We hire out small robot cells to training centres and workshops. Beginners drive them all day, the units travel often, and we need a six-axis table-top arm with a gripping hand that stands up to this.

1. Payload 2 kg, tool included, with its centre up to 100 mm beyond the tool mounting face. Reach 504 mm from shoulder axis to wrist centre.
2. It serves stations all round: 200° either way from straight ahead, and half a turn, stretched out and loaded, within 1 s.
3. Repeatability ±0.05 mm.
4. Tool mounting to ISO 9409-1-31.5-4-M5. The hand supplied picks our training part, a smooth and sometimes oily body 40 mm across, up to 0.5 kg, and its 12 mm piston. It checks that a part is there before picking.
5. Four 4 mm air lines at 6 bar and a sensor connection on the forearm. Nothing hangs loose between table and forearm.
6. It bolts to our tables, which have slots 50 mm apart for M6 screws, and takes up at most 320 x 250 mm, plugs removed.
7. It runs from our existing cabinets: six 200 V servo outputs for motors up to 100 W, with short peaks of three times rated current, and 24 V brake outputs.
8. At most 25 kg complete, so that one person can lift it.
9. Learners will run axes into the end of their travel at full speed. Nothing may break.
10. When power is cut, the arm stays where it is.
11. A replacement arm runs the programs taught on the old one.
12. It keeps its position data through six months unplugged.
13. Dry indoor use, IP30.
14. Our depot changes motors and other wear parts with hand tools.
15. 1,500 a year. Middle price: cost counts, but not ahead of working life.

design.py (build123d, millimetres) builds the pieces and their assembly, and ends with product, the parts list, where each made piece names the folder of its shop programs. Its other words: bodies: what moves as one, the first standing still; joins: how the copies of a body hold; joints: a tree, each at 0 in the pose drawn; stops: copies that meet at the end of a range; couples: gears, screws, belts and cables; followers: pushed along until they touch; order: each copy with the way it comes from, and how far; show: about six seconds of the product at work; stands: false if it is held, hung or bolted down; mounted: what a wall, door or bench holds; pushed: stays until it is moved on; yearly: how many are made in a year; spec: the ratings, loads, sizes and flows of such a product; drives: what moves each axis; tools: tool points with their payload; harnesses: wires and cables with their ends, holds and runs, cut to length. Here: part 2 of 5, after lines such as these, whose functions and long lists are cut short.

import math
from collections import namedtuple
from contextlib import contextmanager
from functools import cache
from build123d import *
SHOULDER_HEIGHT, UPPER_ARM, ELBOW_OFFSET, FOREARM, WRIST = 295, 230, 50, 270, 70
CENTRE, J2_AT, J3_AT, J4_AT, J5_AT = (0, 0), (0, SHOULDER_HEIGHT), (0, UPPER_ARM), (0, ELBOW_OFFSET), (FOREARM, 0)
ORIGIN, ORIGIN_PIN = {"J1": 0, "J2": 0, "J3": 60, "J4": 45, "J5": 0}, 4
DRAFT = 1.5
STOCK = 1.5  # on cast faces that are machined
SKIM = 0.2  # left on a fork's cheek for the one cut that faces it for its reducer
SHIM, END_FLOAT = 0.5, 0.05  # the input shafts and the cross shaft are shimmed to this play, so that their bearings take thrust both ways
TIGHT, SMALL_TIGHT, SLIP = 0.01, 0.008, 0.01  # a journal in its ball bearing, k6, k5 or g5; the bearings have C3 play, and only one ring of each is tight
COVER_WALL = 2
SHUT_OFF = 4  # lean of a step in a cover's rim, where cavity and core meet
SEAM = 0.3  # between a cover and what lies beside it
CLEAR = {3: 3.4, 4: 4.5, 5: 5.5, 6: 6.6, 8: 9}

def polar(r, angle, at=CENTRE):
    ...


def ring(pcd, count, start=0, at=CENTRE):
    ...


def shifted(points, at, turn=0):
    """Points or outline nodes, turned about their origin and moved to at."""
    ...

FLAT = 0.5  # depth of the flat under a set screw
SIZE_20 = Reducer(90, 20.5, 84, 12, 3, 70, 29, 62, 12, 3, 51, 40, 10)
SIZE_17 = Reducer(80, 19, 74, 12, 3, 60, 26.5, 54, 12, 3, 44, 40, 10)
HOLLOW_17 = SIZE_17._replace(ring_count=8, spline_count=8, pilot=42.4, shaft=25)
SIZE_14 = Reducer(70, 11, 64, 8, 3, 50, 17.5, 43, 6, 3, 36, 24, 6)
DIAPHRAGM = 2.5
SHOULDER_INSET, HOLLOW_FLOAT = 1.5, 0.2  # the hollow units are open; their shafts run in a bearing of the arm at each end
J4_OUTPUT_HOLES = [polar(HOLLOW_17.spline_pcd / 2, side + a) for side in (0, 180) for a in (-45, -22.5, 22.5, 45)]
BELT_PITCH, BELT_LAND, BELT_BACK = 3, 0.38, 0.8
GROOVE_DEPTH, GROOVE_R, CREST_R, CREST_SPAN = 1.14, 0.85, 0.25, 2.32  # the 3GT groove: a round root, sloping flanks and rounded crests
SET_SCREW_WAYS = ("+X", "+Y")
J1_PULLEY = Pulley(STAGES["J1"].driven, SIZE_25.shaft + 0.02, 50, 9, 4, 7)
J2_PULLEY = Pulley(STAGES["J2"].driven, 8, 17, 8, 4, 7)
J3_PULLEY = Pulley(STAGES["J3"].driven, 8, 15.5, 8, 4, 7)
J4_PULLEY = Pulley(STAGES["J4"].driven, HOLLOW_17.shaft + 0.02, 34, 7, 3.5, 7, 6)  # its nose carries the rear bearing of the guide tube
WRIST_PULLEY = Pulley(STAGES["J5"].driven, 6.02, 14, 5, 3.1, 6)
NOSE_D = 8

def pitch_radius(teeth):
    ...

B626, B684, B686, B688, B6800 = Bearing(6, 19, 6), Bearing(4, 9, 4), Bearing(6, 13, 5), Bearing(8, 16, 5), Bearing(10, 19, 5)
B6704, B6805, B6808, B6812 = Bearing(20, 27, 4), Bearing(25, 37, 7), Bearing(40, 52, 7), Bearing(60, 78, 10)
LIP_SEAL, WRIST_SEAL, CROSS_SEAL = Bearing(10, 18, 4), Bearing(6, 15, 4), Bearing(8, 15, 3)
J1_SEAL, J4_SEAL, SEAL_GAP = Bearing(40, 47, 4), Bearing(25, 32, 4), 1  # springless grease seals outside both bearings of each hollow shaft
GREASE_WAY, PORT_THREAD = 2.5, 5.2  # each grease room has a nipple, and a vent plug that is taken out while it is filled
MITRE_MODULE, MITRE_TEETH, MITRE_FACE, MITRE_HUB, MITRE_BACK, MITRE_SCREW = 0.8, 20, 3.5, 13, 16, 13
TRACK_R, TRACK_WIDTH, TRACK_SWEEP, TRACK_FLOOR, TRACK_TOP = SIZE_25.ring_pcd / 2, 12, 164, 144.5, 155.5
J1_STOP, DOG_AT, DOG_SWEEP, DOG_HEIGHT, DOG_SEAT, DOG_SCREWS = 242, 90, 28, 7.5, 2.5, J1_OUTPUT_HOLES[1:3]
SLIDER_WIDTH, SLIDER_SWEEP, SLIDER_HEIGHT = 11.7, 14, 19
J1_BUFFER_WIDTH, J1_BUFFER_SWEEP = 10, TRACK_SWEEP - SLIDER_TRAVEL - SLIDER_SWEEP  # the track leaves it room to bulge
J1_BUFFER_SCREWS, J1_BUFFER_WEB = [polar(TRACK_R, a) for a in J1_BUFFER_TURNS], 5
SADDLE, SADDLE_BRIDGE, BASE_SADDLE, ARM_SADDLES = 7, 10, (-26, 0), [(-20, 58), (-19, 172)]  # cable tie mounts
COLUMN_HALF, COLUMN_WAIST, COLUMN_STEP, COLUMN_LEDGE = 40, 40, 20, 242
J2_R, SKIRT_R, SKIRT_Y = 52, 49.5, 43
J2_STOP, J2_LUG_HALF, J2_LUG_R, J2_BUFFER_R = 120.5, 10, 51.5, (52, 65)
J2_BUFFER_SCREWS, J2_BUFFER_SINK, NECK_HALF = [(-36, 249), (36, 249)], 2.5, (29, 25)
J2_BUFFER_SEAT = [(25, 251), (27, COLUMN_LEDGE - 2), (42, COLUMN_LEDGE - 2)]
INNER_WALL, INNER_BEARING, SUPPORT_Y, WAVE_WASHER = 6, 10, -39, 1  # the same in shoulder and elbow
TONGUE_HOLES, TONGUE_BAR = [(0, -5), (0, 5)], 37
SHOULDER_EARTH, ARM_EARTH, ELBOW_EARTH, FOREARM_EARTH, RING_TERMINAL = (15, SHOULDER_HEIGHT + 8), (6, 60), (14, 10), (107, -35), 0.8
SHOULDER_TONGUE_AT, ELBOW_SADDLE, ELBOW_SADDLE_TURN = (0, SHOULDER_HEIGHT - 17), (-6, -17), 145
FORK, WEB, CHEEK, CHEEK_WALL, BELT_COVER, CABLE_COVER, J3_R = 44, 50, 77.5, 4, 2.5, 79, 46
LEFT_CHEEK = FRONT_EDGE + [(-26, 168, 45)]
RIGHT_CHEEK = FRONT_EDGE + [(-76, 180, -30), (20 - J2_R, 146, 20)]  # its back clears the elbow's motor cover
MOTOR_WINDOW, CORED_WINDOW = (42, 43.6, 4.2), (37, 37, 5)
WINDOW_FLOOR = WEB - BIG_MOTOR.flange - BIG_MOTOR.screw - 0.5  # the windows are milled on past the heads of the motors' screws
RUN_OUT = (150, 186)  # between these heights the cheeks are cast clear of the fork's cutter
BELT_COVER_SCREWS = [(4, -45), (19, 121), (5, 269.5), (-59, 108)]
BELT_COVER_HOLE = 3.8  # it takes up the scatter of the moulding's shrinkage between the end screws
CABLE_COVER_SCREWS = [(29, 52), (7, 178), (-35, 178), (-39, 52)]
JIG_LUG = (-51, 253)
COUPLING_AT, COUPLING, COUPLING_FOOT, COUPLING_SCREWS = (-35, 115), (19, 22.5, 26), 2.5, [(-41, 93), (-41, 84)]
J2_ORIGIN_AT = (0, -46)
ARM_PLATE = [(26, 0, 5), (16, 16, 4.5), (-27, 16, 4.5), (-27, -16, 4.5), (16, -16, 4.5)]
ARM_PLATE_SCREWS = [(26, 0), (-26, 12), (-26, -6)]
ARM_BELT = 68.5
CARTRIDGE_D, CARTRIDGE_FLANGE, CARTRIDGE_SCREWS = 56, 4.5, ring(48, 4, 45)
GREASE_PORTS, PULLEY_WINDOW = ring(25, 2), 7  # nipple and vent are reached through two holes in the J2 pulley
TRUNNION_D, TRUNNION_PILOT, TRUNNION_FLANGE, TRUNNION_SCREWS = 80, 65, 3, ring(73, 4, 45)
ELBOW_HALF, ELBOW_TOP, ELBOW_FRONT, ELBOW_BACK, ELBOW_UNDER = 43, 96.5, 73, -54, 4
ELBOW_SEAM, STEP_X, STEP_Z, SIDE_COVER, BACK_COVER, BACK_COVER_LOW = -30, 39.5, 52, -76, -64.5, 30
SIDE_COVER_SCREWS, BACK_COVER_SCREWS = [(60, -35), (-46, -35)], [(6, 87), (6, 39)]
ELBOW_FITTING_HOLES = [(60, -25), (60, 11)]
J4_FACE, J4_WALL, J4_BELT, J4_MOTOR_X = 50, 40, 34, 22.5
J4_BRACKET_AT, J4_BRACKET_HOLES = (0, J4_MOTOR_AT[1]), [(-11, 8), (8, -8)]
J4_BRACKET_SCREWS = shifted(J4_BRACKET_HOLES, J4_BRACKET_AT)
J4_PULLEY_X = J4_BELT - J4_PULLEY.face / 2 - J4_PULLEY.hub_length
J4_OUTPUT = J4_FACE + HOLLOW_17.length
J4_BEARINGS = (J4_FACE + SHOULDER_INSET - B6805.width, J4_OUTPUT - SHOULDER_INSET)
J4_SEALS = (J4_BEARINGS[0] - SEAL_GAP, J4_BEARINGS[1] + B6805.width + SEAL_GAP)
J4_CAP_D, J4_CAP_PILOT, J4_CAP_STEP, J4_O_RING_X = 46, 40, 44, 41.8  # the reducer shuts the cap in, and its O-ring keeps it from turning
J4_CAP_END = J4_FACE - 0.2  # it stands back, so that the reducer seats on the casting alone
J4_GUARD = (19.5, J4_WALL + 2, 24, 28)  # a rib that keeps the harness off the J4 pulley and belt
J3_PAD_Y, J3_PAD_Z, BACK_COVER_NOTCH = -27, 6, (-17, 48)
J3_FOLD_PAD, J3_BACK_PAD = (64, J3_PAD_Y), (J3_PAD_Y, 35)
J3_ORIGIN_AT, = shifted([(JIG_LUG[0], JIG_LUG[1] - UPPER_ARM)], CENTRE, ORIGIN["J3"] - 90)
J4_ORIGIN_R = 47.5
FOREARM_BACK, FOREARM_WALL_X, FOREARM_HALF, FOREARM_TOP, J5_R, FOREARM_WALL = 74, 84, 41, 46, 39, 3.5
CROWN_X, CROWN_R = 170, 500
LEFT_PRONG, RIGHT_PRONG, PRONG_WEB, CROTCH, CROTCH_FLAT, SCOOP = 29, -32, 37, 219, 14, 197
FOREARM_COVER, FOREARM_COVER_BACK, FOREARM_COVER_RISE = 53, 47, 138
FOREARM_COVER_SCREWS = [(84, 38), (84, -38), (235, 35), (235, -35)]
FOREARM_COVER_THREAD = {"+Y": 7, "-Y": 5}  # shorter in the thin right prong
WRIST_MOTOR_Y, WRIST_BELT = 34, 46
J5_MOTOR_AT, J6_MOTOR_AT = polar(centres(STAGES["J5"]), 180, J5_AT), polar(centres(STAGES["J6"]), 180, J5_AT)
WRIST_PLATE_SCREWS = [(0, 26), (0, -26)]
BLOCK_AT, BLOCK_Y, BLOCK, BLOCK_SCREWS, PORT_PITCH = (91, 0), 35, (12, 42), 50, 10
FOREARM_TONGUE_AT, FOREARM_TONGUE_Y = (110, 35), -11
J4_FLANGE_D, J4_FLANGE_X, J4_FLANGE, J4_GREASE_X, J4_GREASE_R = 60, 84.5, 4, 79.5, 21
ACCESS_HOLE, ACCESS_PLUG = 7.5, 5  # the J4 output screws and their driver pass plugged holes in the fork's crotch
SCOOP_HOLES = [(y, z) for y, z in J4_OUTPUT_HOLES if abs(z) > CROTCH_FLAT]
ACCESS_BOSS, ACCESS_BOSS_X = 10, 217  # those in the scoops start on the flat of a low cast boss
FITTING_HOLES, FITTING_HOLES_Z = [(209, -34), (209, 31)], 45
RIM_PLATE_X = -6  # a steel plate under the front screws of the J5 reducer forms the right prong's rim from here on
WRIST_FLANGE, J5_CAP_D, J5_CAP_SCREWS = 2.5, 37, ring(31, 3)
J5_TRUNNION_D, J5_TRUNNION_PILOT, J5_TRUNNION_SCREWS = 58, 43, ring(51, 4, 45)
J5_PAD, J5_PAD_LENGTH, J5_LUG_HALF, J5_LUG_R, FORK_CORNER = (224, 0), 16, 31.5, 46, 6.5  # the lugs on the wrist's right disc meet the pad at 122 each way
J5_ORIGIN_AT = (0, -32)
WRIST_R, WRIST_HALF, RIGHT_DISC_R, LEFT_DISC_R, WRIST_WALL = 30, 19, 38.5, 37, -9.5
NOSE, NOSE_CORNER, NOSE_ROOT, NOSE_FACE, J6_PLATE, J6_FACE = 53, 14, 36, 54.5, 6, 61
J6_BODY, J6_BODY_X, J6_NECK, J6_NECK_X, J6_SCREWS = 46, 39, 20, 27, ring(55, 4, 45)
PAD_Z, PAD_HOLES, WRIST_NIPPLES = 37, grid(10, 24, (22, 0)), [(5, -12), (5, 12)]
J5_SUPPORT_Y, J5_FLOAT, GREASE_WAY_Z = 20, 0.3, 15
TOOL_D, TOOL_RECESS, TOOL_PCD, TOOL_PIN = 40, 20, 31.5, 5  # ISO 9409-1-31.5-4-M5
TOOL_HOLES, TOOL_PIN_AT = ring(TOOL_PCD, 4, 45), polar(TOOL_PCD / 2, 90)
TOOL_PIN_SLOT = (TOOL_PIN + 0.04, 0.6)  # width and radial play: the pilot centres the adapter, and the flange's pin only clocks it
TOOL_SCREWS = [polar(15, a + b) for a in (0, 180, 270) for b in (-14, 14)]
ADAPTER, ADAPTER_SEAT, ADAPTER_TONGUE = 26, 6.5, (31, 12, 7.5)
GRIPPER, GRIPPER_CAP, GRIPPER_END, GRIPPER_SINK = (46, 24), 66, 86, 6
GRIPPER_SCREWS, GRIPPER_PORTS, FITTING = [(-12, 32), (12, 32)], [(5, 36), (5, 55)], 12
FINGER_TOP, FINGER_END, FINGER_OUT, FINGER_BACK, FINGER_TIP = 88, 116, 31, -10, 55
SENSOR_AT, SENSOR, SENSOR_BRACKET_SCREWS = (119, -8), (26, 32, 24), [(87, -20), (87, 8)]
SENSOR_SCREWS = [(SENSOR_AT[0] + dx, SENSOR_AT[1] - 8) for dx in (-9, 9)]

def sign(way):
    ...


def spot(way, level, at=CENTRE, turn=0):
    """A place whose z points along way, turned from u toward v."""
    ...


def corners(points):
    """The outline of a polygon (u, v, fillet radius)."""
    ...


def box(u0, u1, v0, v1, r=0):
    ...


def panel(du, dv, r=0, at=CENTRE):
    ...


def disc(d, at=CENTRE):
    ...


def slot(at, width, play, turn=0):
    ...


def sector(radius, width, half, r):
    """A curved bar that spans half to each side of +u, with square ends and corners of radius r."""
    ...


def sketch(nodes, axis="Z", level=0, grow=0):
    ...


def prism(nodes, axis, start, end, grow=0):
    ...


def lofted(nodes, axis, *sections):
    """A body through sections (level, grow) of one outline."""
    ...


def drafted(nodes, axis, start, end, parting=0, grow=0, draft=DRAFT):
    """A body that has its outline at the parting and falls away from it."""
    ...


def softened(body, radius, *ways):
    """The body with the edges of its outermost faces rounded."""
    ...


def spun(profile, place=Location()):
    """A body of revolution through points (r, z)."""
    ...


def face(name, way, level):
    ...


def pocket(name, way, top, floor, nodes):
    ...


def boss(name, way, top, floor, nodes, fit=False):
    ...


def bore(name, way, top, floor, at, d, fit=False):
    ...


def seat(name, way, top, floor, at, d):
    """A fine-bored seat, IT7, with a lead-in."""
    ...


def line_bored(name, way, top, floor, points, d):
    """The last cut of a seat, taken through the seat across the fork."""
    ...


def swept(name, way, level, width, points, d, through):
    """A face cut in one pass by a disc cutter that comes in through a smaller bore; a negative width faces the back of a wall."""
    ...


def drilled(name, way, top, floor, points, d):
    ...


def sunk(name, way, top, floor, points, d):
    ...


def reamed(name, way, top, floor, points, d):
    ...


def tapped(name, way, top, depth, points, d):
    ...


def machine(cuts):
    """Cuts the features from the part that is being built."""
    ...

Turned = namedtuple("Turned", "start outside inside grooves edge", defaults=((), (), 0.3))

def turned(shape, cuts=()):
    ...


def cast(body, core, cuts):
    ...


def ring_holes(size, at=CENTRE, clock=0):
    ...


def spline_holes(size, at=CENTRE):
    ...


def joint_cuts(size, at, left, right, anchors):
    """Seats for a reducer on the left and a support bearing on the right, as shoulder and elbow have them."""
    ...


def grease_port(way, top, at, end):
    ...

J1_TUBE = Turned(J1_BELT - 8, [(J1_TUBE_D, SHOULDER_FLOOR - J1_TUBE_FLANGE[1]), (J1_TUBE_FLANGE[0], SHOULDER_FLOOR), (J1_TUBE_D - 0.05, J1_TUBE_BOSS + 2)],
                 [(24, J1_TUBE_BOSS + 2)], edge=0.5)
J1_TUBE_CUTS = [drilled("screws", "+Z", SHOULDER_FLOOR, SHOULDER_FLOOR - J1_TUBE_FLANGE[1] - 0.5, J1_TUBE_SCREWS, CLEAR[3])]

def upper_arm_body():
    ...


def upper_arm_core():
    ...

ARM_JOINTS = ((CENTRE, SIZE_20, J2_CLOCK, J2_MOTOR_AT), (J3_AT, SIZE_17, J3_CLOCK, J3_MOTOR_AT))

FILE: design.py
UPPER_ARM_CUTS = [
    face("cable side", "-Y", -WEB),
    *[seat("trunnion seat", "-Y", -WEB, -FORK + 3, at, TRUNNION_PILOT) for at, *_ in ARM_JOINTS],
    line_bored("cartridge seats", "-Y", FORK - 3, WEB + 0.5, [CENTRE, J3_AT], SIZE_20.pilot),
    swept("reducer faces", "-Y", FORK, 8, [CENTRE, J3_AT], 2 * SKIRT_R + 2, TRUNNION_PILOT),
    reamed("J2 origin pin", "-Y", -WEB, -FORK + 3, [J2_ORIGIN_AT], ORIGIN_PIN),
    tapped("trunnion, cover, saddle, coupling and earth screws", "-Y", -WEB, 9.5,
           TRUNNION_SCREWS + shifted(TRUNNION_SCREWS, J3_AT) + CABLE_COVER_SCREWS + ARM_SADDLES + COUPLING_SCREWS + [ARM_EARTH], 3),
    face("rim", "+Y", CHEEK),
    *[cut for at, size, clock, motor in ARM_JOINTS for cut in (
        bore("cartridge face", "+Y", WEB + 2, WEB, at, CARTRIDGE_D + 2),
        seat("cartridge seat", "+Y", WEB, FORK - 3, at, size.pilot - 0.2),
        pocket("motor pad", "+Y", WEB + 4, WEB, shifted([(u, v * 1.07, r + 0.6) for u, v, r in ARM_PLATE], motor)),
        pocket("motor window", "+Y", WEB, WINDOW_FLOOR, panel(*MOTOR_WINDOW, motor)),
        sunk("reducer screw seats", "+Y", WEB + 4, WEB, ring_holes(size, at, clock), 6.5),
        drilled("reducer screws", "+Y", WEB, FORK - 3, ring_holes(size, at, clock), CLEAR[3]),
        tapped("cartridge screws", "+Y", WEB, 9.5, shifted(CARTRIDGE_SCREWS, at), 3),
        tapped("motor plate screws", "+Y", WEB, 10, shifted(ARM_PLATE_SCREWS, motor), 4))],
    tapped("cover screws", "+Y", CHEEK, 7, BELT_COVER_SCREWS, 3),
    reamed("J3 origin pin", "+Y", FORK + 12, FORK, [JIG_LUG], ORIGIN_PIN),
    *[pocket("fork", way, top, -sign(way), box(-FORK, FORK - SKIM, *span, 8.5))
      for way, top in (("+X", J2_R + 1), ("-X", -72)) for span in ((-J2_R - 12, J2_LUG_R - 0.5), (RUN_OUT[1] - 8.5, UPPER_ARM + J3_R + 12))],
]


def make_upper_arm():
    return cast(upper_arm_body(), upper_arm_core(), UPPER_ARM_CUTS)


ELBOW_SIDE = [(*CENTRE, J3_R + 1), (J3_R + 4.5, ELBOW_UNDER - 3, -3), (ELBOW_FRONT + 3, ELBOW_UNDER, 0), (ELBOW_FRONT + 3, ELBOW_TOP, 0),
              (ELBOW_BACK - 3, ELBOW_TOP, 0), (ELBOW_BACK + 7, BACK_COVER_LOW, 10)]
SIDE_COVER_SEAT = ELBOW_TOP - COVER_WALL - 0.3


def elbow_body():
    lug = SIDE_COVER_SCREWS[1]
    with BuildPart() as body:
        add(softened(drafted(ELBOW_SIDE, "Y", -ELBOW_HALF, ELBOW_HALF, ELBOW_SEAM, draft=1.1), 2, "+Y", "-Y"))
        add(drafted(box(-80, STEP_X, STEP_Z, 120, 4), "Y", -ELBOW_HALF - 1, ELBOW_SEAM, -ELBOW_HALF - 1), mode=Mode.SUBTRACT)  # bay of the J4 motor
        add(drafted(box(lug[0] - 4, lug[0] + 4, 86, ELBOW_TOP - 0.5, 1), "Y", ELBOW_SEAM + 1, lug[1] - 3.5, ELBOW_SEAM + 1))
        add(drafted(panel(41, 37, 3, polar(2, 0, J4_BRACKET_AT)), "Y", ELBOW_SEAM + 1, ELBOW_SEAM - 1, ELBOW_SEAM + 1))  # stock under the motor bracket
        add(spun([(0, 52), (36, 52), (42.5, 57), (42.5, ELBOW_FRONT + 0.3), (38, ELBOW_FRONT + 1.3), (0, ELBOW_FRONT + 1.3)], spot("+X", 0, (2.5, ELBOW_OFFSET))))  # swell over the J4 reducer
        add(softened(drafted(panel(13, 14, 3, (ELBOW_FRONT - 7.5, ELBOW_OFFSET)), "Y", 40, 51, 40), 1, "+Y"))  # lug for the origin pin
        add(drafted(disc(SIZE_17.od - 2), "Y", ELBOW_HALF + 1, FORK - SIZE_17.ring + 1, ELBOW_HALF + 1, draft=3), mode=Mode.SUBTRACT)
        add(drafted(disc(SIZE_17.spline - 2), "Y", 30, FORK - SIZE_17.length + STOCK, 30, draft=3), mode=Mode.SUBTRACT)
    return body.part


def elbow_core():
    wall, inside = J4_WALL, ELBOW_SEAM + 6
    room = [(*CENTRE, J3_R - 6), (wall - 5, ELBOW_TOP - 11, 5), (ELBOW_BACK + 11, ELBOW_TOP - 11, 5), (ELBOW_BACK + 16, BACK_COVER_LOW, 10)]
    with BuildPart() as core:
        add(softened(prism(room, "Y", inside, ELBOW_HALF - 5), 3, "+Y", "-Y"))
        add(prism(disc(SIZE_17.spline + 8), "Y", INNER_WALL - STOCK, ELBOW_HALF), mode=Mode.SUBTRACT)
        add(prism(disc(SIZE_17.od + 10), "Y", FORK - SIZE_17.ring - 6, ELBOW_HALF), mode=Mode.SUBTRACT)
        add(prism(disc(69), "Y", -ELBOW_HALF - 25, -10))
        add(prism(disc(12, J3_ORIGIN_AT), "Y", ELBOW_HALF - 11, ELBOW_HALF), mode=Mode.SUBTRACT)
        add(prism(box(*J4_GUARD, 1.8), "Y", inside - 1, INNER_WALL + 5), mode=Mode.SUBTRACT)
        add(prism(box(-14, 31, 46, 81, 6), "X", ELBOW_BACK - 25, ELBOW_BACK + 12))
        add(prism(box(-36, -15, 38, 60, 3), "X", J4_BELT - 4.2, J4_BELT + 3.5))  # way for the belt
        add(spun([(0, wall - 2), (17.5, wall - 2), (17.5, J4_FACE + STOCK), (38, J4_FACE + STOCK), (38, ELBOW_FRONT + 25), (0, ELBOW_FRONT + 25)], spot("+X", 0, J4_AT)))
    return core.part


ELBOW_CUTS = [
    *joint_cuts(SIZE_17, CENTRE, ELBOW_HALF, -ELBOW_HALF, [ELBOW_SADDLE, ELBOW_EARTH]),
    reamed("J3 origin pin", "+Y", ELBOW_HALF, ELBOW_HALF - 6, [J3_ORIGIN_AT], ORIGIN_PIN),
    pocket("motor bracket seat", "-Y", ELBOW_SEAM - 2, ELBOW_SEAM, panel(48, 41, 4.5, polar(2, 0, J4_BRACKET_AT))),
    pocket("belt window", "-Y", -ELBOW_HALF, ELBOW_SEAM + 9, box(J4_BELT - 6, J4_BELT + 4.5, 45, 86, 4.5)),
    pocket("plug window", "-Y", ELBOW_SEAM, ELBOW_SEAM + 9, box(-47.5, -26, 60, 85.5, 4.5)),
    tapped("motor bracket screws", "-Y", ELBOW_SEAM, 7.5, J4_BRACKET_SCREWS, 3),
    face("front", "+X", ELBOW_FRONT),
    seat("J4 reducer seat", "+X", ELBOW_FRONT, J4_FACE, J4_AT, HOLLOW_17.od),
    seat("cap seat", "+X", J4_FACE, J4_CAP_STEP, J4_AT, J4_CAP_D),
    seat("pulley passage and O-ring seat", "+X", J4_CAP_STEP, J4_WALL - 2, J4_AT, J4_CAP_PILOT),
    reamed("J4 origin pin", "+X", ELBOW_FRONT, ELBOW_FRONT - 15, [polar(J4_ORIGIN_R, 0, J4_AT)], ORIGIN_PIN),
    tapped("J4 reducer screws", "+X", J4_FACE, 7, ring_holes(HOLLOW_17, J4_AT), 3),
    face("back", "-X", ELBOW_BACK),
    tapped("back cover screws", "-X", ELBOW_BACK, 7.5, BACK_COVER_SCREWS, 3),
    tapped("stop pad screw", "-X", ELBOW_BACK, 6, [J3_BACK_PAD], 3),
    pocket("rebate for the side cover", "+Z", ELBOW_TOP + 1, SIDE_COVER_SEAT, box(-65, 90, -55, ELBOW_SEAM, 8.5)),
    tapped("side cover screws", "+Z", SIDE_COVER_SEAT, 5, SIDE_COVER_SCREWS, 3),
    tapped("threads for fittings", "+Z", ELBOW_TOP, 4.5, ELBOW_FITTING_HOLES, 3),
    sunk("stop pad seat", "-Z", ELBOW_UNDER - 1, J3_PAD_Z, [J3_FOLD_PAD], 16.5),
    tapped("stop pad screw", "-Z", J3_PAD_Z, 6, [J3_FOLD_PAD], 3),
]


def make_elbow():
    return cast(elbow_body(), elbow_core(), ELBOW_CUTS)


def forearm_side(back):
    return [(back, -FOREARM_TOP, 0), (CROWN_X, CROWN_R - FOREARM_TOP, CROWN_R), (*J5_AT, J5_R), (CROWN_X, FOREARM_TOP - CROWN_R, CROWN_R), (back, FOREARM_TOP, 0)]


def forearm_body():
    crotch = corners([(330, -50, 0), (330, 50, 0), (SCOOP - 3, 50, 0), (CROTCH, CROTCH_FLAT, 8), (CROTCH + 0.4, 0, 0), (CROTCH, -CROTCH_FLAT, 8), (SCOOP - 3, -50, 0)])
    with BuildPart() as body:
        add(prism(forearm_side(FOREARM_BACK - 5), "Y", -50, 50))
        add(drafted(box(FOREARM_BACK - 2, 330, -FOREARM_HALF - 2, FOREARM_HALF + 2), "Z", -50, 50, draft=1.1), mode=Mode.INTERSECT)
        with BuildPart(mode=Mode.SUBTRACT):  # the fork
            add(prism(crotch, "Y", -50, 50))
            add(drafted(box(150, 340, RIGHT_PRONG + 2, LEFT_PRONG - 2), "Z", -55, 55, draft=-1.1), mode=Mode.INTERSECT)
        add([prism(disc(ACCESS_BOSS, at), "X", SCOOP, ACCESS_BOSS_X + 0.5) for at in SCOOP_HOLES])
        with BuildPart(mode=Mode.SUBTRACT):  # flats for the drill
            add([prism([(y, z, ACCESS_BOSS / 2 + 0.5), (y, 2 * z, ACCESS_BOSS / 2 + 1.5)], "X", SCOOP, CROTCH + 1) for y, z in SCOOP_HOLES])
            add(drafted(box(ACCESS_BOSS_X, 340, RIGHT_PRONG, LEFT_PRONG), "Z", -55, 55, draft=-DRAFT), mode=Mode.INTERSECT)
    return body.part


WRIST_DRIVES = (("-Y", J5_MOTOR_AT), ("+Y", J6_MOTOR_AT))
BLOCK_HOLES = shifted([(0, BLOCK_SCREWS / 2), (0, -BLOCK_SCREWS / 2)], BLOCK_AT)


def forearm_core():
    top = FOREARM_TOP - 5
    chamber = corners([(FOREARM_WALL_X, -top, 4), (SCOOP - 4, -top, 5), (CROTCH - 5, -12, 5), (CROTCH - 5, 12, 5), (SCOOP - 4, top, 5), (FOREARM_WALL_X, top, 4)])
    with BuildPart() as core:
        add(prism(chamber, "Y", -FOREARM_HALF, FOREARM_HALF))
        for way, motor in WRIST_DRIVES:
            s = sign(way)
            add(prism(forearm_side(FOREARM_WALL_X - FOREARM_WALL - 1), "Y", s * (PRONG_WEB + 1), s * (FOREARM_HALF + 25), -FOREARM_WALL))
            for x, z in FOREARM_COVER_SCREWS:
                add(prism([(x, z, 4), (x, z * 1.3, 6)], "Y", s * 29, s * 70), mode=Mode.SUBTRACT)
            for (x, z), level in [(p, WRIST_MOTOR_Y) for p in shifted(WRIST_PLATE_SCREWS, motor)] + [(p, BLOCK_Y) for p in BLOCK_HOLES]:
                add(prism([(x, z, 3.5), (x, z * 2, 10)], "Y", s * (level - 7), s * (level + 1)), mode=Mode.SUBTRACT)
        for x, z in (FOREARM_TONGUE_AT, FOREARM_EARTH):
            add(prism(box(x - 9, x + 9, z - math.copysign(4, z), 2 * z, 4), "Y", FOREARM_TONGUE_Y, FOREARM_TONGUE_Y + 6), mode=Mode.SUBTRACT)
        add(prism(disc(J4_FLANGE_D + 1), "X", FOREARM_WALL_X - 1, J4_FLANGE_X + 1), mode=Mode.SUBTRACT)
    return core.part


FOREARM_EARTH_Y = FOREARM_TONGUE_Y + 1
FOREARM_CUTS = [
    *[cut for way, motor in WRIST_DRIVES for s in [sign(way)] for cut in (
        face("rim", way, s * FOREARM_HALF),
        bore("prong web", way, s * FOREARM_HALF, s * PRONG_WEB, J5_AT, 70.5),
        pocket("motor ledges", way, s * (WRIST_MOTOR_Y + 2), s * WRIST_MOTOR_Y, panel(18, 66, 4.5, motor)),
        sunk("block ledges", way, s * (BLOCK_Y + 2), s * BLOCK_Y, BLOCK_HOLES, 11),
        tapped("motor plate screws", way, s * WRIST_MOTOR_Y, 8, shifted(WRIST_PLATE_SCREWS, motor), 3),
        tapped("block screws", way, s * BLOCK_Y, 8, BLOCK_HOLES, 3),
        tapped("cover screws", way, s * FOREARM_HALF, FOREARM_COVER_THREAD[way], FOREARM_COVER_SCREWS, 3),
        *grease_port(way, s * FOREARM_HALF, (J4_GREASE_X, 0), s * J4_GREASE_R))],
    pocket("rebate for the rim plate", "-Y", -FOREARM_HALF, -PRONG_WEB, shifted(box(RIM_PLATE_X, J5_R + 10, -J5_R - 12, J5_R + 12, 8.5), J5_AT)),
    seat("J5 cap seat", "-Y", -PRONG_WEB, RIGHT_PRONG + 3, J5_AT, SIZE_14.pilot - 0.2),
    drilled("J5 reducer screws", "-Y", -PRONG_WEB, RIGHT_PRONG + 3, ring_holes(SIZE_14, J5_AT), CLEAR[3]),
    tapped("J5 cap screws", "-Y", -PRONG_WEB, 8, shifted(J5_CAP_SCREWS, J5_AT), 3),
    tapped("cable tongue screws", "-Y", FOREARM_TONGUE_Y, 7, shifted(TONGUE_HOLES, FOREARM_TONGUE_AT, -90), 3),
    sunk("earth seat", "-Y", FOREARM_TONGUE_Y - 1, FOREARM_EARTH_Y, [FOREARM_EARTH], 9),
    tapped("earth screw", "-Y", FOREARM_EARTH_Y, 6.5, [FOREARM_EARTH], 3),
    seat("trunnion seat", "+Y", PRONG_WEB, LEFT_PRONG - 3, J5_AT, J5_TRUNNION_PILOT),
    line_bored("J5 cap seat", "+Y", RIGHT_PRONG + 3, -PRONG_WEB - 0.5, [J5_AT], SIZE_14.pilot),
    swept("J5 reducer face", "+Y", RIGHT_PRONG, 6, [J5_AT], SIZE_14.od + 1, J5_TRUNNION_PILOT),
    reamed("J5 origin pin", "+Y", PRONG_WEB, LEFT_PRONG - 3, shifted([J5_ORIGIN_AT], J5_AT, -ORIGIN["J5"]), ORIGIN_PIN),
    tapped("trunnion screws", "+Y", PRONG_WEB, 11, shifted(J5_TRUNNION_SCREWS, J5_AT), 3),
    sunk("stop screw seat", "-Y", -PRONG_WEB - 2, -PRONG_WEB, [J5_PAD], 6.5),
    drilled("stop screw", "-Y", -PRONG_WEB, RIGHT_PRONG + 3, [J5_PAD], CLEAR[3]),
    face("back", "-X", FOREARM_BACK),
    seat("seat on the J4 output", "-X", FOREARM_BACK, J4_OUTPUT, CENTRE, HOLLOW_17.spline),
    seat("input bearing seat", "-X", J4_OUTPUT, J4_FLANGE_X + 1.5, CENTRE, B6805.od),
    swept("face for the tube flange", "-X", J4_FLANGE_X, -2, [CENTRE], J4_FLANGE_D + 3, B6805.od),
    drilled("grease ways", "-X", J4_OUTPUT, J4_GREASE_X + 1.5, ring(2 * J4_GREASE_R, 2), 2),
    reamed("J4 origin pin", "-X", FOREARM_BACK, FOREARM_BACK + 5, [polar(J4_ORIGIN_R, -ORIGIN["J4"])], ORIGIN_PIN),
    drilled("J4 output screws", "-X", J4_OUTPUT, FOREARM_WALL_X + 1, spline_holes(HOLLOW_17), CLEAR[3]),
    *[pocket("fork", way, sign(way) * FOREARM_TOP, -sign(way), box(CROTCH + 1, FOREARM + J5_R + 10, RIGHT_PRONG + SKIM, LEFT_PRONG, FORK_CORNER)) for way in ("+Z", "-Z")],
    tapped("sensor bracket screws", "+Z", FOREARM_TOP, 7, SENSOR_BRACKET_SCREWS, 4),
    tapped("sensor screws", "+Z", FOREARM_TOP, 6.5, SENSOR_SCREWS, 3),
    tapped("threads for fittings", "+Z", FITTING_HOLES_Z, 5, FITTING_HOLES, 3),

    sunk("holes for the driver", "+X", CROTCH + FORK_CORNER, SCOOP + 7, J4_OUTPUT_HOLES, ACCESS_HOLE),
]


def make_forearm():
    return cast(forearm_body(), forearm_core(), FOREARM_CUTS)


def wrist_body():
    right, left = RIGHT_PRONG + 1, LEFT_PRONG - 1
    with BuildPart() as body:
        add(spun([(0, right - 4), (RIGHT_DISC_R, right - 1), (RIGHT_DISC_R, -WRIST_HALF), (RIGHT_DISC_R - 1, -WRIST_HALF + 1.5), (WRIST_R, -WRIST_HALF + 2.5),
                  (WRIST_R, WRIST_HALF), (LEFT_DISC_R - 1, WRIST_HALF + 2), (LEFT_DISC_R, WRIST_HALF + 3), (LEFT_DISC_R, left + 1), (0, left + 4)], spot("+Y", 0)))
        add(drafted(box(0, NOSE_ROOT + 4, -WRIST_HALF + 1, WRIST_HALF - 1), "Z", 0.3 - WRIST_R, WRIST_R - 0.3))
        add(drafted(box(WRIST_R - 4, NOSE_ROOT + 4, 0, WRIST_HALF + 4), "Z", -12, 12))  # web between disc and nose
        with BuildPart():  # stop lugs
            add(drafted(box(10, NOSE_ROOT + 2, right - 1.5, -WRIST_HALF + 4, 1), "Z", -J5_LUG_HALF, J5_LUG_HALF))
            add(prism(disc(2 * J5_LUG_R), "Y", right - 4, 0), mode=Mode.INTERSECT)
        with BuildPart():  # the nose
            add(prism(panel(NOSE + 2, NOSE, NOSE_CORNER), "X", NOSE_ROOT - 2, NOSE_FACE + 4))
            add(drafted(box(NOSE_ROOT, NOSE_FACE + 2, -NOSE / 2 - 0.4, NOSE / 2 + 0.4), "Z", -NOSE, NOSE), mode=Mode.INTERSECT)
        add(drafted(box(13, 31, -15.8, 15.8, 3), "Z", 20, PAD_Z + STOCK, parting=20))
    return body.part


def wrist_core():
    with BuildPart() as core:
        add(prism(disc(45), "Y", WRIST_WALL + STOCK, LEFT_PRONG + 2))
        add(prism(disc(SIZE_14.od - 2), "Y", RIGHT_PRONG + SIZE_14.ring - 1, RIGHT_PRONG - 4))
        add(prism(disc(J6_NECK - 3), "X", 0, NOSE_FACE))
        add(prism(disc(J6_BODY - 4), "X", J6_BODY_X + STOCK, NOSE_FACE + 3))
        for way, level, d in (("+Y", LEFT_PRONG + 2, 44), ("-Y", RIGHT_PRONG - 4, 66), ("+X", NOSE_FACE + 3, 41)):  # prints
            add(prism(sharp(*ring(d, 6)), way, level, level + 22 * sign(way)))
    return core.part


J5_SPLINE = RIGHT_PRONG + SIZE_14.length
WRIST_CUTS = [
    face("right disc", "-Y", RIGHT_PRONG + 1),
    bore("room for the reducer", "-Y", RIGHT_PRONG + 1, RIGHT_PRONG + SIZE_14.ring + 0.5, CENTRE, SIZE_14.od + 1.5),
    seat("reducer seat", "-Y", RIGHT_PRONG + SIZE_14.ring + 0.5, J5_SPLINE, CENTRE, SIZE_14.spline),
    seat("input bearing seat", "-Y", J5_SPLINE, J5_SPLINE + B684.width, CENTRE, B684.od),
    drilled("relief for the inner ring", "-Y", J5_SPLINE + B684.width, WRIST_WALL + 2, [CENTRE], 7),
    drilled("reducer screws", "-Y", J5_SPLINE, WRIST_WALL + 2, spline_holes(SIZE_14), CLEAR[3]),
    drilled("grease ways to the reducer", "-Y", J5_SPLINE, WRIST_NIPPLES[0][1] + 0.3, [(WRIST_NIPPLES[0][0], s * GREASE_WAY_Z) for s in (-1, 1)], CLEAR[3]),
    face("left disc", "+Y", LEFT_PRONG - 1),
    seat("support bearing seat", "+Y", LEFT_PRONG - 1, J5_SUPPORT_Y, CENTRE, B6808.od - 2 * TIGHT),
    bore("gear room", "+Y", J5_SUPPORT_Y, WRIST_WALL, CENTRE, 49.5),
    reamed("J5 origin pin", "+Y", LEFT_PRONG - 1, LEFT_PRONG - 5, [J5_ORIGIN_AT], ORIGIN_PIN),
    face("nose", "+X", NOSE_FACE),
    seat("J6 reducer seat", "+X", NOSE_FACE, J6_BODY_X - 0.5, CENTRE, J6_BODY),
    bore("gear passage", "+X", J6_BODY_X - 0.5, 22, CENTRE, J6_NECK + 1),
    tapped("J6 reducer screws", "+X", NOSE_FACE, 7.5, J6_SCREWS, 3),
    pocket("pad", "+Z", PAD_Z + 2, PAD_Z, box(8, 36, -17.3, 17.3, 4.5)),
    *[cut for way in ("+Z", "-Z") for s in [sign(way)] for cut in (  # nipples above, vents below
        sunk("port seats", way, s * (WRIST_R + 1), s * (WRIST_R - 1), WRIST_NIPPLES, 8),
        tapped("port for the gears", way, s * (WRIST_R - 1), 7.5, WRIST_NIPPLES[1:], 4),
        tapped("port for the J5 reducer", way, s * (WRIST_R - 1), PORT_THREAD, WRIST_NIPPLES[:1], 4),
        drilled("grease way in the wall", way, s * (WRIST_R - 1), s * (GREASE_WAY_Z - 1.5), WRIST_NIPPLES[:1], 2))],
    tapped("threads for a hose holder", "+Z", PAD_Z, 5, PAD_HOLES, 3),
]


def make_wrist_housing():
    return cast(wrist_body(), wrist_core(), WRIST_CUTS)


# ================================================================ moulded covers
def moulded(skin, room, way, rim, screws, windows=()):
    """A shell with a well down to the rim for each screw."""
    s = sign(way)
    with BuildPart() as cover:
        add(skin)
        with BuildPart(mode=Mode.SUBTRACT):
            add(room)
            add([drafted(disc(10, at), way, rim, rim + s * 40, rim, draft=-1) for at in screws], mode=Mode.SUBTRACT)
        for at in screws:
            add(drafted(disc(6.6, at), way, rim + s * COVER_WALL, rim + s * 40, rim, draft=-1), mode=Mode.SUBTRACT)
            add(prism(disc(CLEAR[3], at), way, rim - s, rim + s * 5), mode=Mode.SUBTRACT)
        for window in windows:
            add(drafted(window, way, rim, rim + s * 40, rim, draft=-2), mode=Mode.SUBTRACT)
    return cover.part


def make_belt_cover():
    with BuildPart() as cover:
        add(softened(drafted(LEFT_CHEEK, "Y", CHEEK, CHEEK + BELT_COVER, CHEEK, grow=-1.2, draft=3), 1.5, "+Y"))
        with BuildPart():  # stiffening rib
            add(drafted(LEFT_CHEEK, "Y", CHEEK, CHEEK - 2, CHEEK, grow=-13, draft=3))
            add(drafted(LEFT_CHEEK, "Y", CHEEK, CHEEK - 2, CHEEK, grow=-14.5, draft=-3), mode=Mode.SUBTRACT)
        machine([sunk("screws", "+Y", CHEEK + BELT_COVER, CHEEK, BELT_COVER_SCREWS, BELT_COVER_HOLE)])
    return cover.part


def cable_cover_body(wall=0):
    return softened(drafted(RIGHT_CHEEK, "Y", -WEB + wall, -CABLE_COVER + wall, -WEB + wall, grow=-wall, draft=2), 8 - wall, "-Y")


def make_cable_cover():
    return moulded(cable_cover_body(), cable_cover_body(COVER_WALL), "-Y", -WEB, CABLE_COVER_SCREWS)


def forearm_cover_body(wall=0):
    top = FOREARM_COVER - wall
    rise = corners([(FOREARM_BACK + wall - 0.2, 35, 0), (330, 35, 0), (330, top + 3, 0), (FOREARM_COVER_RISE + 32, top + 3, 0),
                    (FOREARM_BACK + wall + 0.2, FOREARM_COVER_BACK - wall, 2.6 - wall)])
    with BuildPart() as body:
        add(lofted(forearm_side(FOREARM_BACK - 30), "Y", (FOREARM_HALF - wall, -wall), (FOREARM_HALF + 4 - wall / 3, -wall - 0.2), (top, -7.5 - wall / 3)))
        fillet([e for e in body.edges() if e.bounding_box().size.Y < 0.01 and e.center().Y > FOREARM_HALF + 1 and e.center().X > FOREARM_BACK], 7 - wall)
        add(prism(rise, "Z", -60, 60), mode=Mode.INTERSECT)
    return body.part


def make_forearm_cover():
    """One moulding serves both sides."""
    window = panel(BLOCK[0] + 1, BLOCK[1] + 1, 5.5, BLOCK_AT)
    return moulded(forearm_cover_body(), forearm_cover_body(COVER_WALL), "+Y", FOREARM_HALF, FOREARM_COVER_SCREWS, [window])


def back_cover_body(wall=0):
    low, high, (y, z) = BACK_COVER_LOW, ELBOW_TOP - 1, BACK_COVER_NOTCH
    outline = corners([(y, low, 4), (ELBOW_HALF, low, 4), (ELBOW_HALF, high, 4), (ELBOW_SEAM, high, 4), (ELBOW_SEAM, z, 4), (y, z, 2)])
    with BuildPart() as body:
        with BuildSketch(Plane.XZ):
            with BuildLine():
                crown = ThreePointArc((ELBOW_BACK - 4 + wall, high + 1), (BACK_COVER + wall, 52), (BACK_COVER + 2.5 + wall, low - 1))
                Polyline(crown @ 1, (ELBOW_BACK + wall, low - 1), (ELBOW_BACK + wall, high + 1), crown @ 0)
            make_face()
        extrude(amount=60, both=True)
        add(drafted(outline, "X", ELBOW_BACK + 3, BACK_COVER - 3, ELBOW_BACK + 3, grow=-wall, draft=2), mode=Mode.INTERSECT)
        fillet(body.faces().sort_by(Axis.X)[0].edges(), 2.8 - wall)
    return body.part


def make_elbow_back_cover():
    return moulded(back_cover_body(), back_cover_body(COVER_WALL), "-X", ELBOW_BACK, BACK_COVER_SCREWS)


def side_cover_body(wall=0):
    rim = ELBOW_SEAM - SEAM
    side = corners([(ELBOW_BACK - 1.5, STEP_Z + 1, 4), (12, STEP_Z + 1, 6), (24, 42, 6), (ELBOW_FRONT, 42, 4), (ELBOW_FRONT, ELBOW_TOP, 4), (ELBOW_BACK - 1.5, ELBOW_TOP, 4)])
    plan = [(-70, -90, 0), (49, -90, 0), (ELBOW_FRONT + 4, rim + 3, 0), (-70, rim + 3, 0)]
    with BuildPart() as body:
        add(drafted(side, "Y", rim + wall, SIDE_COVER + wall, rim + wall, grow=-wall, draft=1))
        add(prism(plan, "Z", 30, 110, -wall), mode=Mode.INTERSECT)
        fillet(body.faces().sort_by(Axis.Y)[0].edges(), 2.8 - wall)
    return body.part


def side_cover_notch():
    """Where the casting stands in the cover's rim."""
    back, front, sill = ELBOW_BACK + 4, ELBOW_FRONT - 6, STEP_Z + 10
    outline = sharp((back, 30), (90, 30), (90, SIDE_COVER_SEAT), (front, SIDE_COVER_SEAT), (front, sill), (back, sill))
    return drafted(outline, "Y", -ELBOW_HALF - SEAM, ELBOW_SEAM + 2, -ELBOW_HALF - SEAM, draft=-SHUT_OFF)


SIDE_COVER_CUTS = [drilled("screws", "+Z", ELBOW_TOP, SIDE_COVER_SEAT - 1, SIDE_COVER_SCREWS, CLEAR[3])]


def side_cover_moulding():
    with BuildPart() as cover:
        add(side_cover_body())
        add(side_cover_body(COVER_WALL), mode=Mode.SUBTRACT)
        add(side_cover_notch(), mode=Mode.SUBTRACT)
    return cover.part


def make_elbow_side_cover():
    return cast(side_cover_moulding(), None, SIDE_COVER_CUTS)


# ================================================================ buffers, moulded in urethane of 64 Shore D
J1_BUFFER_HEIGHT, J2_BUFFER_WIDTH = TRACK_TOP - TRACK_FLOOR, COLUMN_HALF - COLUMN_STEP


def make_j1_buffer():
    """Its round tail lies in the end of the track; turned over, it serves the other end."""
    half, nose = J1_BUFFER_WIDTH / 2, sector(TRACK_R, J1_BUFFER_WIDTH, J1_BUFFER_SWEEP, 1)
    with BuildPart() as buffer:
        add(drafted([(TRACK_R, half - TRACK_WIDTH / 2, half), *nose[1:5]], "Z", 0, J1_BUFFER_HEIGHT / 2, draft=0.6))
        add(drafted(disc(6, (TRACK_R, 0)), "Z", J1_BUFFER_WEB / 2, J1_BUFFER_HEIGHT, draft=-1), mode=Mode.SUBTRACT)
        add(prism(disc(CLEAR[3], (TRACK_R, 0)), "Z", 0, J1_BUFFER_HEIGHT), mode=Mode.SUBTRACT)
        mirror(about=Plane.XY)
    return buffer.part


J2_BUFFER_FACE = [polar(r, 90 - J2_STOP - J2_LUG_HALF, J2_AT) for r in J2_BUFFER_R]
J2_BUFFER = corners([(*at, r) for at, r in zip(J2_BUFFER_SEAT + J2_BUFFER_FACE[::-1], (3.8, 3.8, 2, 1, 1))])


def make_j2_buffer():
    with BuildPart() as buffer:
        add(drafted(J2_BUFFER, "Y", 0, J2_BUFFER_WIDTH / 2, draft=0.6))
        add(drafted(disc(CLEAR[4], J2_BUFFER_SCREWS[1]), "Y", 0, J2_BUFFER_WIDTH, draft=-0.6), mode=Mode.SUBTRACT)
        add(drafted(disc(8, J2_BUFFER_SCREWS[1]), "Y", J2_BUFFER_WIDTH / 2 - J2_BUFFER_SINK, J2_BUFFER_WIDTH, draft=-1), mode=Mode.SUBTRACT)
        mirror(about=Plane.XZ)
    return buffer.part


# ================================================================ turned pieces
def flat(d, z, way="+X"):
    return pocket("flat for the set screw", way, d / 2, d / 2 - FLAT, panel(16, 4.4, 2.1, (0, z)))


def keyway(d, width, depth, length, z):
    return pocket("keyway", "+X", d / 2, d / 2 - depth, slot((0, z), width, length - width, 90))


ARM_KEY, WRIST_KEY = (3, 1.8, 8, 24.5), (2, 1.2, 6, 20.5)  # width, depth, length, place
ARM_PULLEY_Y = ARM_BELT - J2_PULLEY.face / 2 - J2_PULLEY.hub_length
WRIST_PULLEY_Y = WRIST_BELT - WRIST_PULLEY.face / 2 - WRIST_PULLEY.hub_length
ARM_COLLAR, WRIST_COLLAR, WRIST_BEARING, SEAL_Y, WRIST_SEAL_Y = 30, 25, 26.5, 52, 33.5
O_RING_Y, WRIST_O_RING_Y, O_RING_ROOT, CORD, MITRE_SHIM = 47, 34.5, 37.6, 1.5, 0.5
ARM_JOURNAL, WRIST_JOURNAL, MITRE_END = 19, 16, MITRE_BACK + 1
INPUT_SHAFT = Turned(INNER_BEARING, [(B688.bore - SLIP, ARM_JOURNAL), (9.98, ARM_COLLAR), (12.5, FORK), (B6800.bore + TIGHT, ARM_PULLEY_Y), (7.98, ARM_BELT + J2_PULLEY.face / 2)])
INPUT_SHAFT_CUTS = [keyway(10, *ARM_KEY), *[flat(8, ARM_PULLEY_Y + J2_PULLEY.screw, way) for way in SET_SCREW_WAYS]]
CAP_END = SEAL_Y + LIP_SEAL.width
BEARING_CAP = Turned(FORK - DIAPHRAGM, [(SIZE_20.pilot - 0.04, WEB), (CARTRIDGE_D, WEB + CARTRIDGE_FLANGE), (33, CAP_END)],
                     [(B6800.od, FORK + B6800.width + SHIM + END_FLOAT), (15, SEAL_Y), (LIP_SEAL.od, CAP_END)], [(O_RING_ROOT, O_RING_Y - 1, O_RING_Y + 1)])
BEARING_CAP_CUTS = [drilled("screws", "+Z", WEB + CARTRIDGE_FLANGE, WEB - 0.5, CARTRIDGE_SCREWS, CLEAR[3]),
                    drilled("grease ways", "+Z", CAP_END, FORK - DIAPHRAGM - 0.5, GREASE_PORTS, 3.3),
                    tapped("nipple and vent", "+Z", CAP_END, PORT_THREAD, GREASE_PORTS, 4)]
TRUNNION = Turned(-WEB - TRUNNION_FLANGE, [(TRUNNION_D, -WEB), (TRUNNION_PILOT - 0.04, SUPPORT_Y - WAVE_WASHER), (B6812.bore - 2 * SLIP, SUPPORT_Y + B6812.width)],
                  [(53, SUPPORT_Y + B6812.width)], edge=0.6)
TRUNNION_CUTS = [drilled("screws", "-Z", TRUNNION.start, -WEB + 0.5, TRUNNION_SCREWS, CLEAR[3])]
WRIST_SHAFT_END = WRIST_BELT + WRIST_PULLEY.face / 2
PULLEY_FLATS = [flat(6, WRIST_PULLEY_Y + WRIST_PULLEY.screw, way) for way in SET_SCREW_WAYS]
MITRE_FLATS = [flat(6, MITRE_SCREW, way) for way in SET_SCREW_WAYS]
# The belts pull one way on the turning wrist shafts, so the inner rings are the tight ones. The small ring is pressed on against a drift in the gear room.
J5_SHAFT = Turned(-J5_SPLINE - B684.width, [(B684.bore + SMALL_TIGHT, WRIST_JOURNAL), (5.98, WRIST_COLLAR), (NOSE_D, WRIST_BEARING),
                                            (B686.bore + SMALL_TIGHT, WRIST_BEARING + B686.width), (B686.bore - SLIP, WRIST_SHAFT_END)], edge=0.2)
J5_SHAFT_CUTS = [keyway(6, *WRIST_KEY), *PULLEY_FLATS]
J5_CAP = Turned(WRIST_BEARING - 0.5, [(SIZE_14.pilot - 0.03, PRONG_WEB), (J5_CAP_D, PRONG_WEB + WRIST_FLANGE)],
                [(B686.od, WRIST_BEARING + B686.width + SHIM + END_FLOAT), (10, WRIST_SEAL_Y), (WRIST_SEAL.od, WRIST_SEAL_Y + WRIST_SEAL.width), (17, PRONG_WEB + WRIST_FLANGE)],
                [(21.6, WRIST_O_RING_Y - 1, WRIST_O_RING_Y + 1)])
J5_CAP_CUTS = [drilled("screws", "+Z", PRONG_WEB + WRIST_FLANGE, PRONG_WEB - 0.5, J5_CAP_SCREWS, CLEAR[3])]
CROSS_BEARING, CROSS_SEAL_Y = 31.5, 27.5  # the larger bearing stands next to the pulley, and the seal between the two
J5_TRUNNION = Turned(MITRE_END, [(18, J5_SUPPORT_Y), (B6808.bore - 2 * SLIP, J5_SUPPORT_Y + B6808.width + J5_FLOAT), (J5_TRUNNION_PILOT - 0.04, PRONG_WEB), (J5_TRUNNION_D, PRONG_WEB + WRIST_FLANGE)],
                     [(B686.od, MITRE_END + B686.width), (11, CROSS_SEAL_Y), (CROSS_SEAL.od, CROSS_BEARING - SHIM - END_FLOAT), (B626.od, PRONG_WEB + WRIST_FLANGE)])
J5_TRUNNION_CUTS = [drilled("screws", "+Z", PRONG_WEB + WRIST_FLANGE, PRONG_WEB - 0.5, J5_TRUNNION_SCREWS, CLEAR[3])]
CROSS_SHAFT = Turned(8, [(B686.bore - SLIP, MITRE_END), (B686.bore + SMALL_TIGHT, MITRE_END + B686.width), (CROSS_SEAL.bore, CROSS_BEARING),
                         (B626.bore + SMALL_TIGHT, CROSS_BEARING + B626.width), (B626.bore - SLIP, WRIST_SHAFT_END)], edge=0.2)
CROSS_SHAFT_CUTS = MITRE_FLATS + PULLEY_FLATS
GEAR_SPACER = Turned(MITRE_END + MITRE_SHIM, [(NOSE_D + 0.5, J6_NECK_X)], [(6.1, J6_NECK_X)], edge=0.2)  # with its shim it sets the J6 gear's backlash
J4_CAP = Turned(J4_SEALS[0] - J4_SEAL.width - 1, [(J4_CAP_PILOT - 0.06, J4_CAP_STEP), (J4_CAP_D - 0.02, J4_CAP_END)],
                [(J4_SEAL.bore + 2, J4_SEALS[0] - J4_SEAL.width), (J4_SEAL.od, J4_SEALS[0]), (33.5, J4_BEARINGS[0]), (B6805.od, J4_CAP_END)],
                [(O_RING_ROOT, J4_O_RING_X - 1, J4_O_RING_X + 1)])
# The J4 guide tube is carried at both ends: bonded in its flange, and centred on the hollow shaft by a bush in the pulley's bearing,
# which grips it behind that bearing, where the plastic is free to stretch
TUBE_BEARING = J4_PULLEY_X - J4_PULLEY.nose
J4_TUBE, J4_TUBE_WALL, J4_TUBE_SPAN = 18, 0.5, (TUBE_BEARING - 4.2, 100)
TUBE_BUSH = Turned(TUBE_BEARING - 6, [(B6704.bore + 0.04, TUBE_BEARING + B6704.width), (22, J4_PULLEY_X - 0.7)],
                   [(J4_TUBE - 2 * J4_TUBE_WALL, J4_TUBE_SPAN[0] - 0.3), (J4_TUBE - 0.15, TUBE_BEARING - 0.5), (J4_TUBE + 0.3, J4_PULLEY_X - 0.7)], edge=0.5)
TUBE_FLANGE = Turned(J4_BEARINGS[1] + B6805.width + HOLLOW_FLOAT, [(B6805.od - 0.03, J4_FLANGE_X), (J4_FLANGE_D, J4_FLANGE_X + J4_FLANGE), (40, 91), (21.5, J4_TUBE_SPAN[1] + 1.5)],
                     [(33.5, J4_SEALS[1]), (J4_SEAL.od, J4_SEALS[1] + J4_SEAL.width), (J4_SEAL.bore + 2, J4_SEALS[1] + J4_SEAL.width + 1),
                      (J4_TUBE + 0.05, J4_TUBE_SPAN[1]), (J4_TUBE - 2 * J4_TUBE_WALL, J4_TUBE_SPAN[1] + 1.5)])
TUBE_FLANGE_CUTS = [drilled("screws", "+Z", J4_FLANGE_X + J4_FLANGE, J4_FLANGE_X - 0.5, spline_holes(HOLLOW_17), CLEAR[3])]
TOOL_BACK = J6_FACE - WRIST
TOOL_FLANGE = Turned(TOOL_BACK - 2, [(15.97, TOOL_BACK), (TOOL_D - 0.02, 0)], [(10, -6), (TOOL_RECESS, 0)])
TOOL_FLANGE_CUTS = [sunk("screw heads", "+Z", 0, -4, TOOL_SCREWS, 6), drilled("screws", "+Z", -4, TOOL_BACK - 0.5, TOOL_SCREWS, CLEAR[3]),
                    tapped("tool screws", "+Z", 0, 11, TOOL_HOLES, 5), reamed("tool pin", "+Z", 0, TOOL_BACK - 1, [TOOL_PIN_AT], TOOL_PIN)]


def make_input_shaft():
    return turned(INPUT_SHAFT, INPUT_SHAFT_CUTS)


def make_bearing_cap():
    return turned(BEARING_CAP, BEARING_CAP_CUTS)


def make_trunnion():
    return turned(TRUNNION, TRUNNION_CUTS)


def make_j5_shaft():
    return turned(J5_SHAFT, J5_SHAFT_CUTS)


def make_j5_cap():
    return turned(J5_CAP, J5_CAP_CUTS)


def make_j5_trunnion():
    return turned(J5_TRUNNION, J5_TRUNNION_CUTS)


def make_cross_shaft():
    return turned(CROSS_SHAFT, CROSS_SHAFT_CUTS)


def make_tool_flange():
    return turned(TOOL_FLANGE, TOOL_FLANGE_CUTS)


def make_j1_guide_tube():
    return turned(J1_TUBE, J1_TUBE_CUTS)


def make_j4_cap():
    return turned(J4_CAP)


def make_tube_bush():
    return turned(TUBE_BUSH)


def make_j4_guide_tube():
    with BuildPart() as tube:
        with BuildSketch(Plane.XY.offset(J4_TUBE_SPAN[0])):
            Circle(J4_TUBE / 2)
            Circle(J4_TUBE / 2 - J4_TUBE_WALL, mode=Mode.SUBTRACT)
        extrude(amount=J4_TUBE_SPAN[1] - J4_TUBE_SPAN[0])
    return tube.part


def make_tube_flange():
    return turned(TUBE_FLANGE, TUBE_FLANGE_CUTS)


def make_gear_spacer():
    return turned(GEAR_SPACER)


def tip_radius(teeth):
    return round(pitch_radius(teeth) - BELT_LAND, 2)


def toothed(teeth):
    """The outline of a 3GT pulley, with a groove on +X."""
    tip = tip_radius(teeth)
    crest = math.degrees(math.asin(CREST_SPAN / 2 / (tip - CREST_R)))
    groove = [(*polar(tip - CREST_R, -crest), CREST_R), (tip - GROOVE_DEPTH + GROOVE_R, 0, -GROOVE_R), (*polar(tip - CREST_R, crest), CREST_R)]
    return [node for k in range(teeth) for node in shifted(groove, CENTRE, 360 * k / teeth)]


def pulley_blank(p):
    end = p.hub_length + p.face
    bearing_seat = [(B6704.od - 2 * TIGHT, B6704.width - p.nose)] if p.nose else []
    return Turned(-p.nose, [(p.hub, p.hub_length), (2 * tip_radius(p.teeth), end)], [*bearing_seat, (p.bore, end)], edge=0.2)


def pulley_cuts(p):
    return [tapped("set screw", way, p.hub / 2, (p.hub - p.bore) / 2 + 1.5, [(0, p.screw)], 3) for way in SET_SCREW_WAYS]


PULLEY_WINDOWS = drilled("holes for the grease gun", "+Z", J2_PULLEY.hub_length + J2_PULLEY.face, J2_PULLEY.hub_length - 0.2, GREASE_PORTS, PULLEY_WINDOW)


def driven_pulley(p, *more):
    with BuildPart() as pulley:
        add(turned(pulley_blank(p), [*pulley_cuts(p), *more]))
        with BuildSketch(Plane.XY.offset(p.hub_length)):
            Circle(pitch_radius(p.teeth))
            add(sketch(toothed(p.teeth), grow=-0.005), mode=Mode.SUBTRACT)
        extrude(amount=p.face, mode=Mode.SUBTRACT)
    return pulley.part


def make_j1_pulley():
    return driven_pulley(J1_PULLEY)


def make_j2_pulley():
    return driven_pulley(J2_PULLEY, PULLEY_WINDOWS)


def make_j3_pulley():
    return driven_pulley(J3_PULLEY)


def make_j4_pulley():
    return driven_pulley(J4_PULLEY)


def make_wrist_pulley():
    return driven_pulley(WRIST_PULLEY)


# ================================================================ milled pieces
def milled(block, cuts):
    with BuildPart() as piece:
        with Locations(block[0]):
            Box(*(high - low for low, high in zip(*block)), align=Align.MIN)
        machine(cuts)
    return piece.part


SLIDER = sector(TRACK_R, SLIDER_WIDTH, SLIDER_SWEEP, 1)
SLIDER_BLOCK = ((TRACK_R - 9, -15, -6), (TRACK_R + 7, 15, SLIDER_HEIGHT + 1))
SLIDER_CUTS = [face("top", "+Z", SLIDER_HEIGHT), boss("outline", "+Z", SLIDER_HEIGHT, -0.5, SLIDER), face("underside", "-Z", 0)]
DOG, DOG_HOLES = sector(TRACK_R, TRACK_WIDTH, DOG_SWEEP, 1), shifted(DOG_SCREWS, CENTRE, -DOG_AT)
DOG_BLOCK = ((TRACK_R - 12.5, -28.5, -6), (TRACK_R + 7.5, 28.5, DOG_HEIGHT + 1.5))
DOG_CUTS = [face("underside", "+Z", DOG_HEIGHT), boss("outline", "+Z", DOG_HEIGHT, -0.5, DOG), drilled("screws", "+Z", DOG_HEIGHT, -0.5, DOG_HOLES, 5.2),
            sunk("screw heads", "+Z", DOG_HEIGHT, DOG_SEAT, DOG_HOLES, 9), face("seat", "-Z", 0)]


def make_stop_slider():
    return milled(SLIDER_BLOCK, SLIDER_CUTS)


def make_stop_dog():
    return milled(DOG_BLOCK, DOG_CUTS)


TONGUE_BACK, TONGUE_END = -GRIPPER[1] / 2 - ADAPTER_TONGUE[2], ADAPTER + ADAPTER_TONGUE[1]
ADAPTER_BLOCK = ((-22.5, -22.5, -7), (22.5, 22.5, TONGUE_END + 1))
ADAPTER_CUTS = [
    face("tongue end", "+Z", TONGUE_END),
    boss("tongue", "+Z", TONGUE_END, ADAPTER, box(-ADAPTER_TONGUE[0] / 2, ADAPTER_TONGUE[0] / 2, TONGUE_BACK, -GRIPPER[1] / 2, 2)),
    *[pocket("open screw pocket", "+Z", ADAPTER, ADAPTER_SEAT, slot(polar(TOOL_PCD / 2 + 3, a), 9.4, 6, a)) for a in (45, 135)],
    sunk("key holes", "+Z", TONGUE_END, ADAPTER - 1, TOOL_HOLES[2:], 5),
    face("pilot end", "-Z", -4),
    boss("pilot", "-Z", -4, 0, disc(TOOL_RECESS - 0.03), True),
    boss("body", "-Z", 0, ADAPTER, disc(TOOL_D)),
    drilled("flange screws", "-Z", 0, ADAPTER_SEAT + 0.5, TOOL_HOLES, CLEAR[5]),
    pocket("slot for the pin", "-Z", 0, 7, slot(TOOL_PIN_AT, *TOOL_PIN_SLOT, 90)),
    *[pocket(name, "-Y", -TOOL_D / 2, y + 4.7, box(x - math.copysign(6.1, x), 2.2 * x, ADAPTER_SEAT, ADAPTER + 1.6, r))
      for name, r in (("screw window", 4.5), ("corners of the window", 1.7)) for x, y in TOOL_HOLES[2:]],
    tapped("gripper screws", "-Y", TONGUE_BACK, 8.5, GRIPPER_SCREWS, 3),
]


def make_gripper_adapter():
    return milled(ADAPTER_BLOCK, ADAPTER_CUTS)


def finger_block(side):
    return (side * 15 - 20, FINGER_BACK - 2.5, FINGER_TOP - 1), (side * 15 + 20, FINGER_TIP + 2.5, FINGER_END + 6)
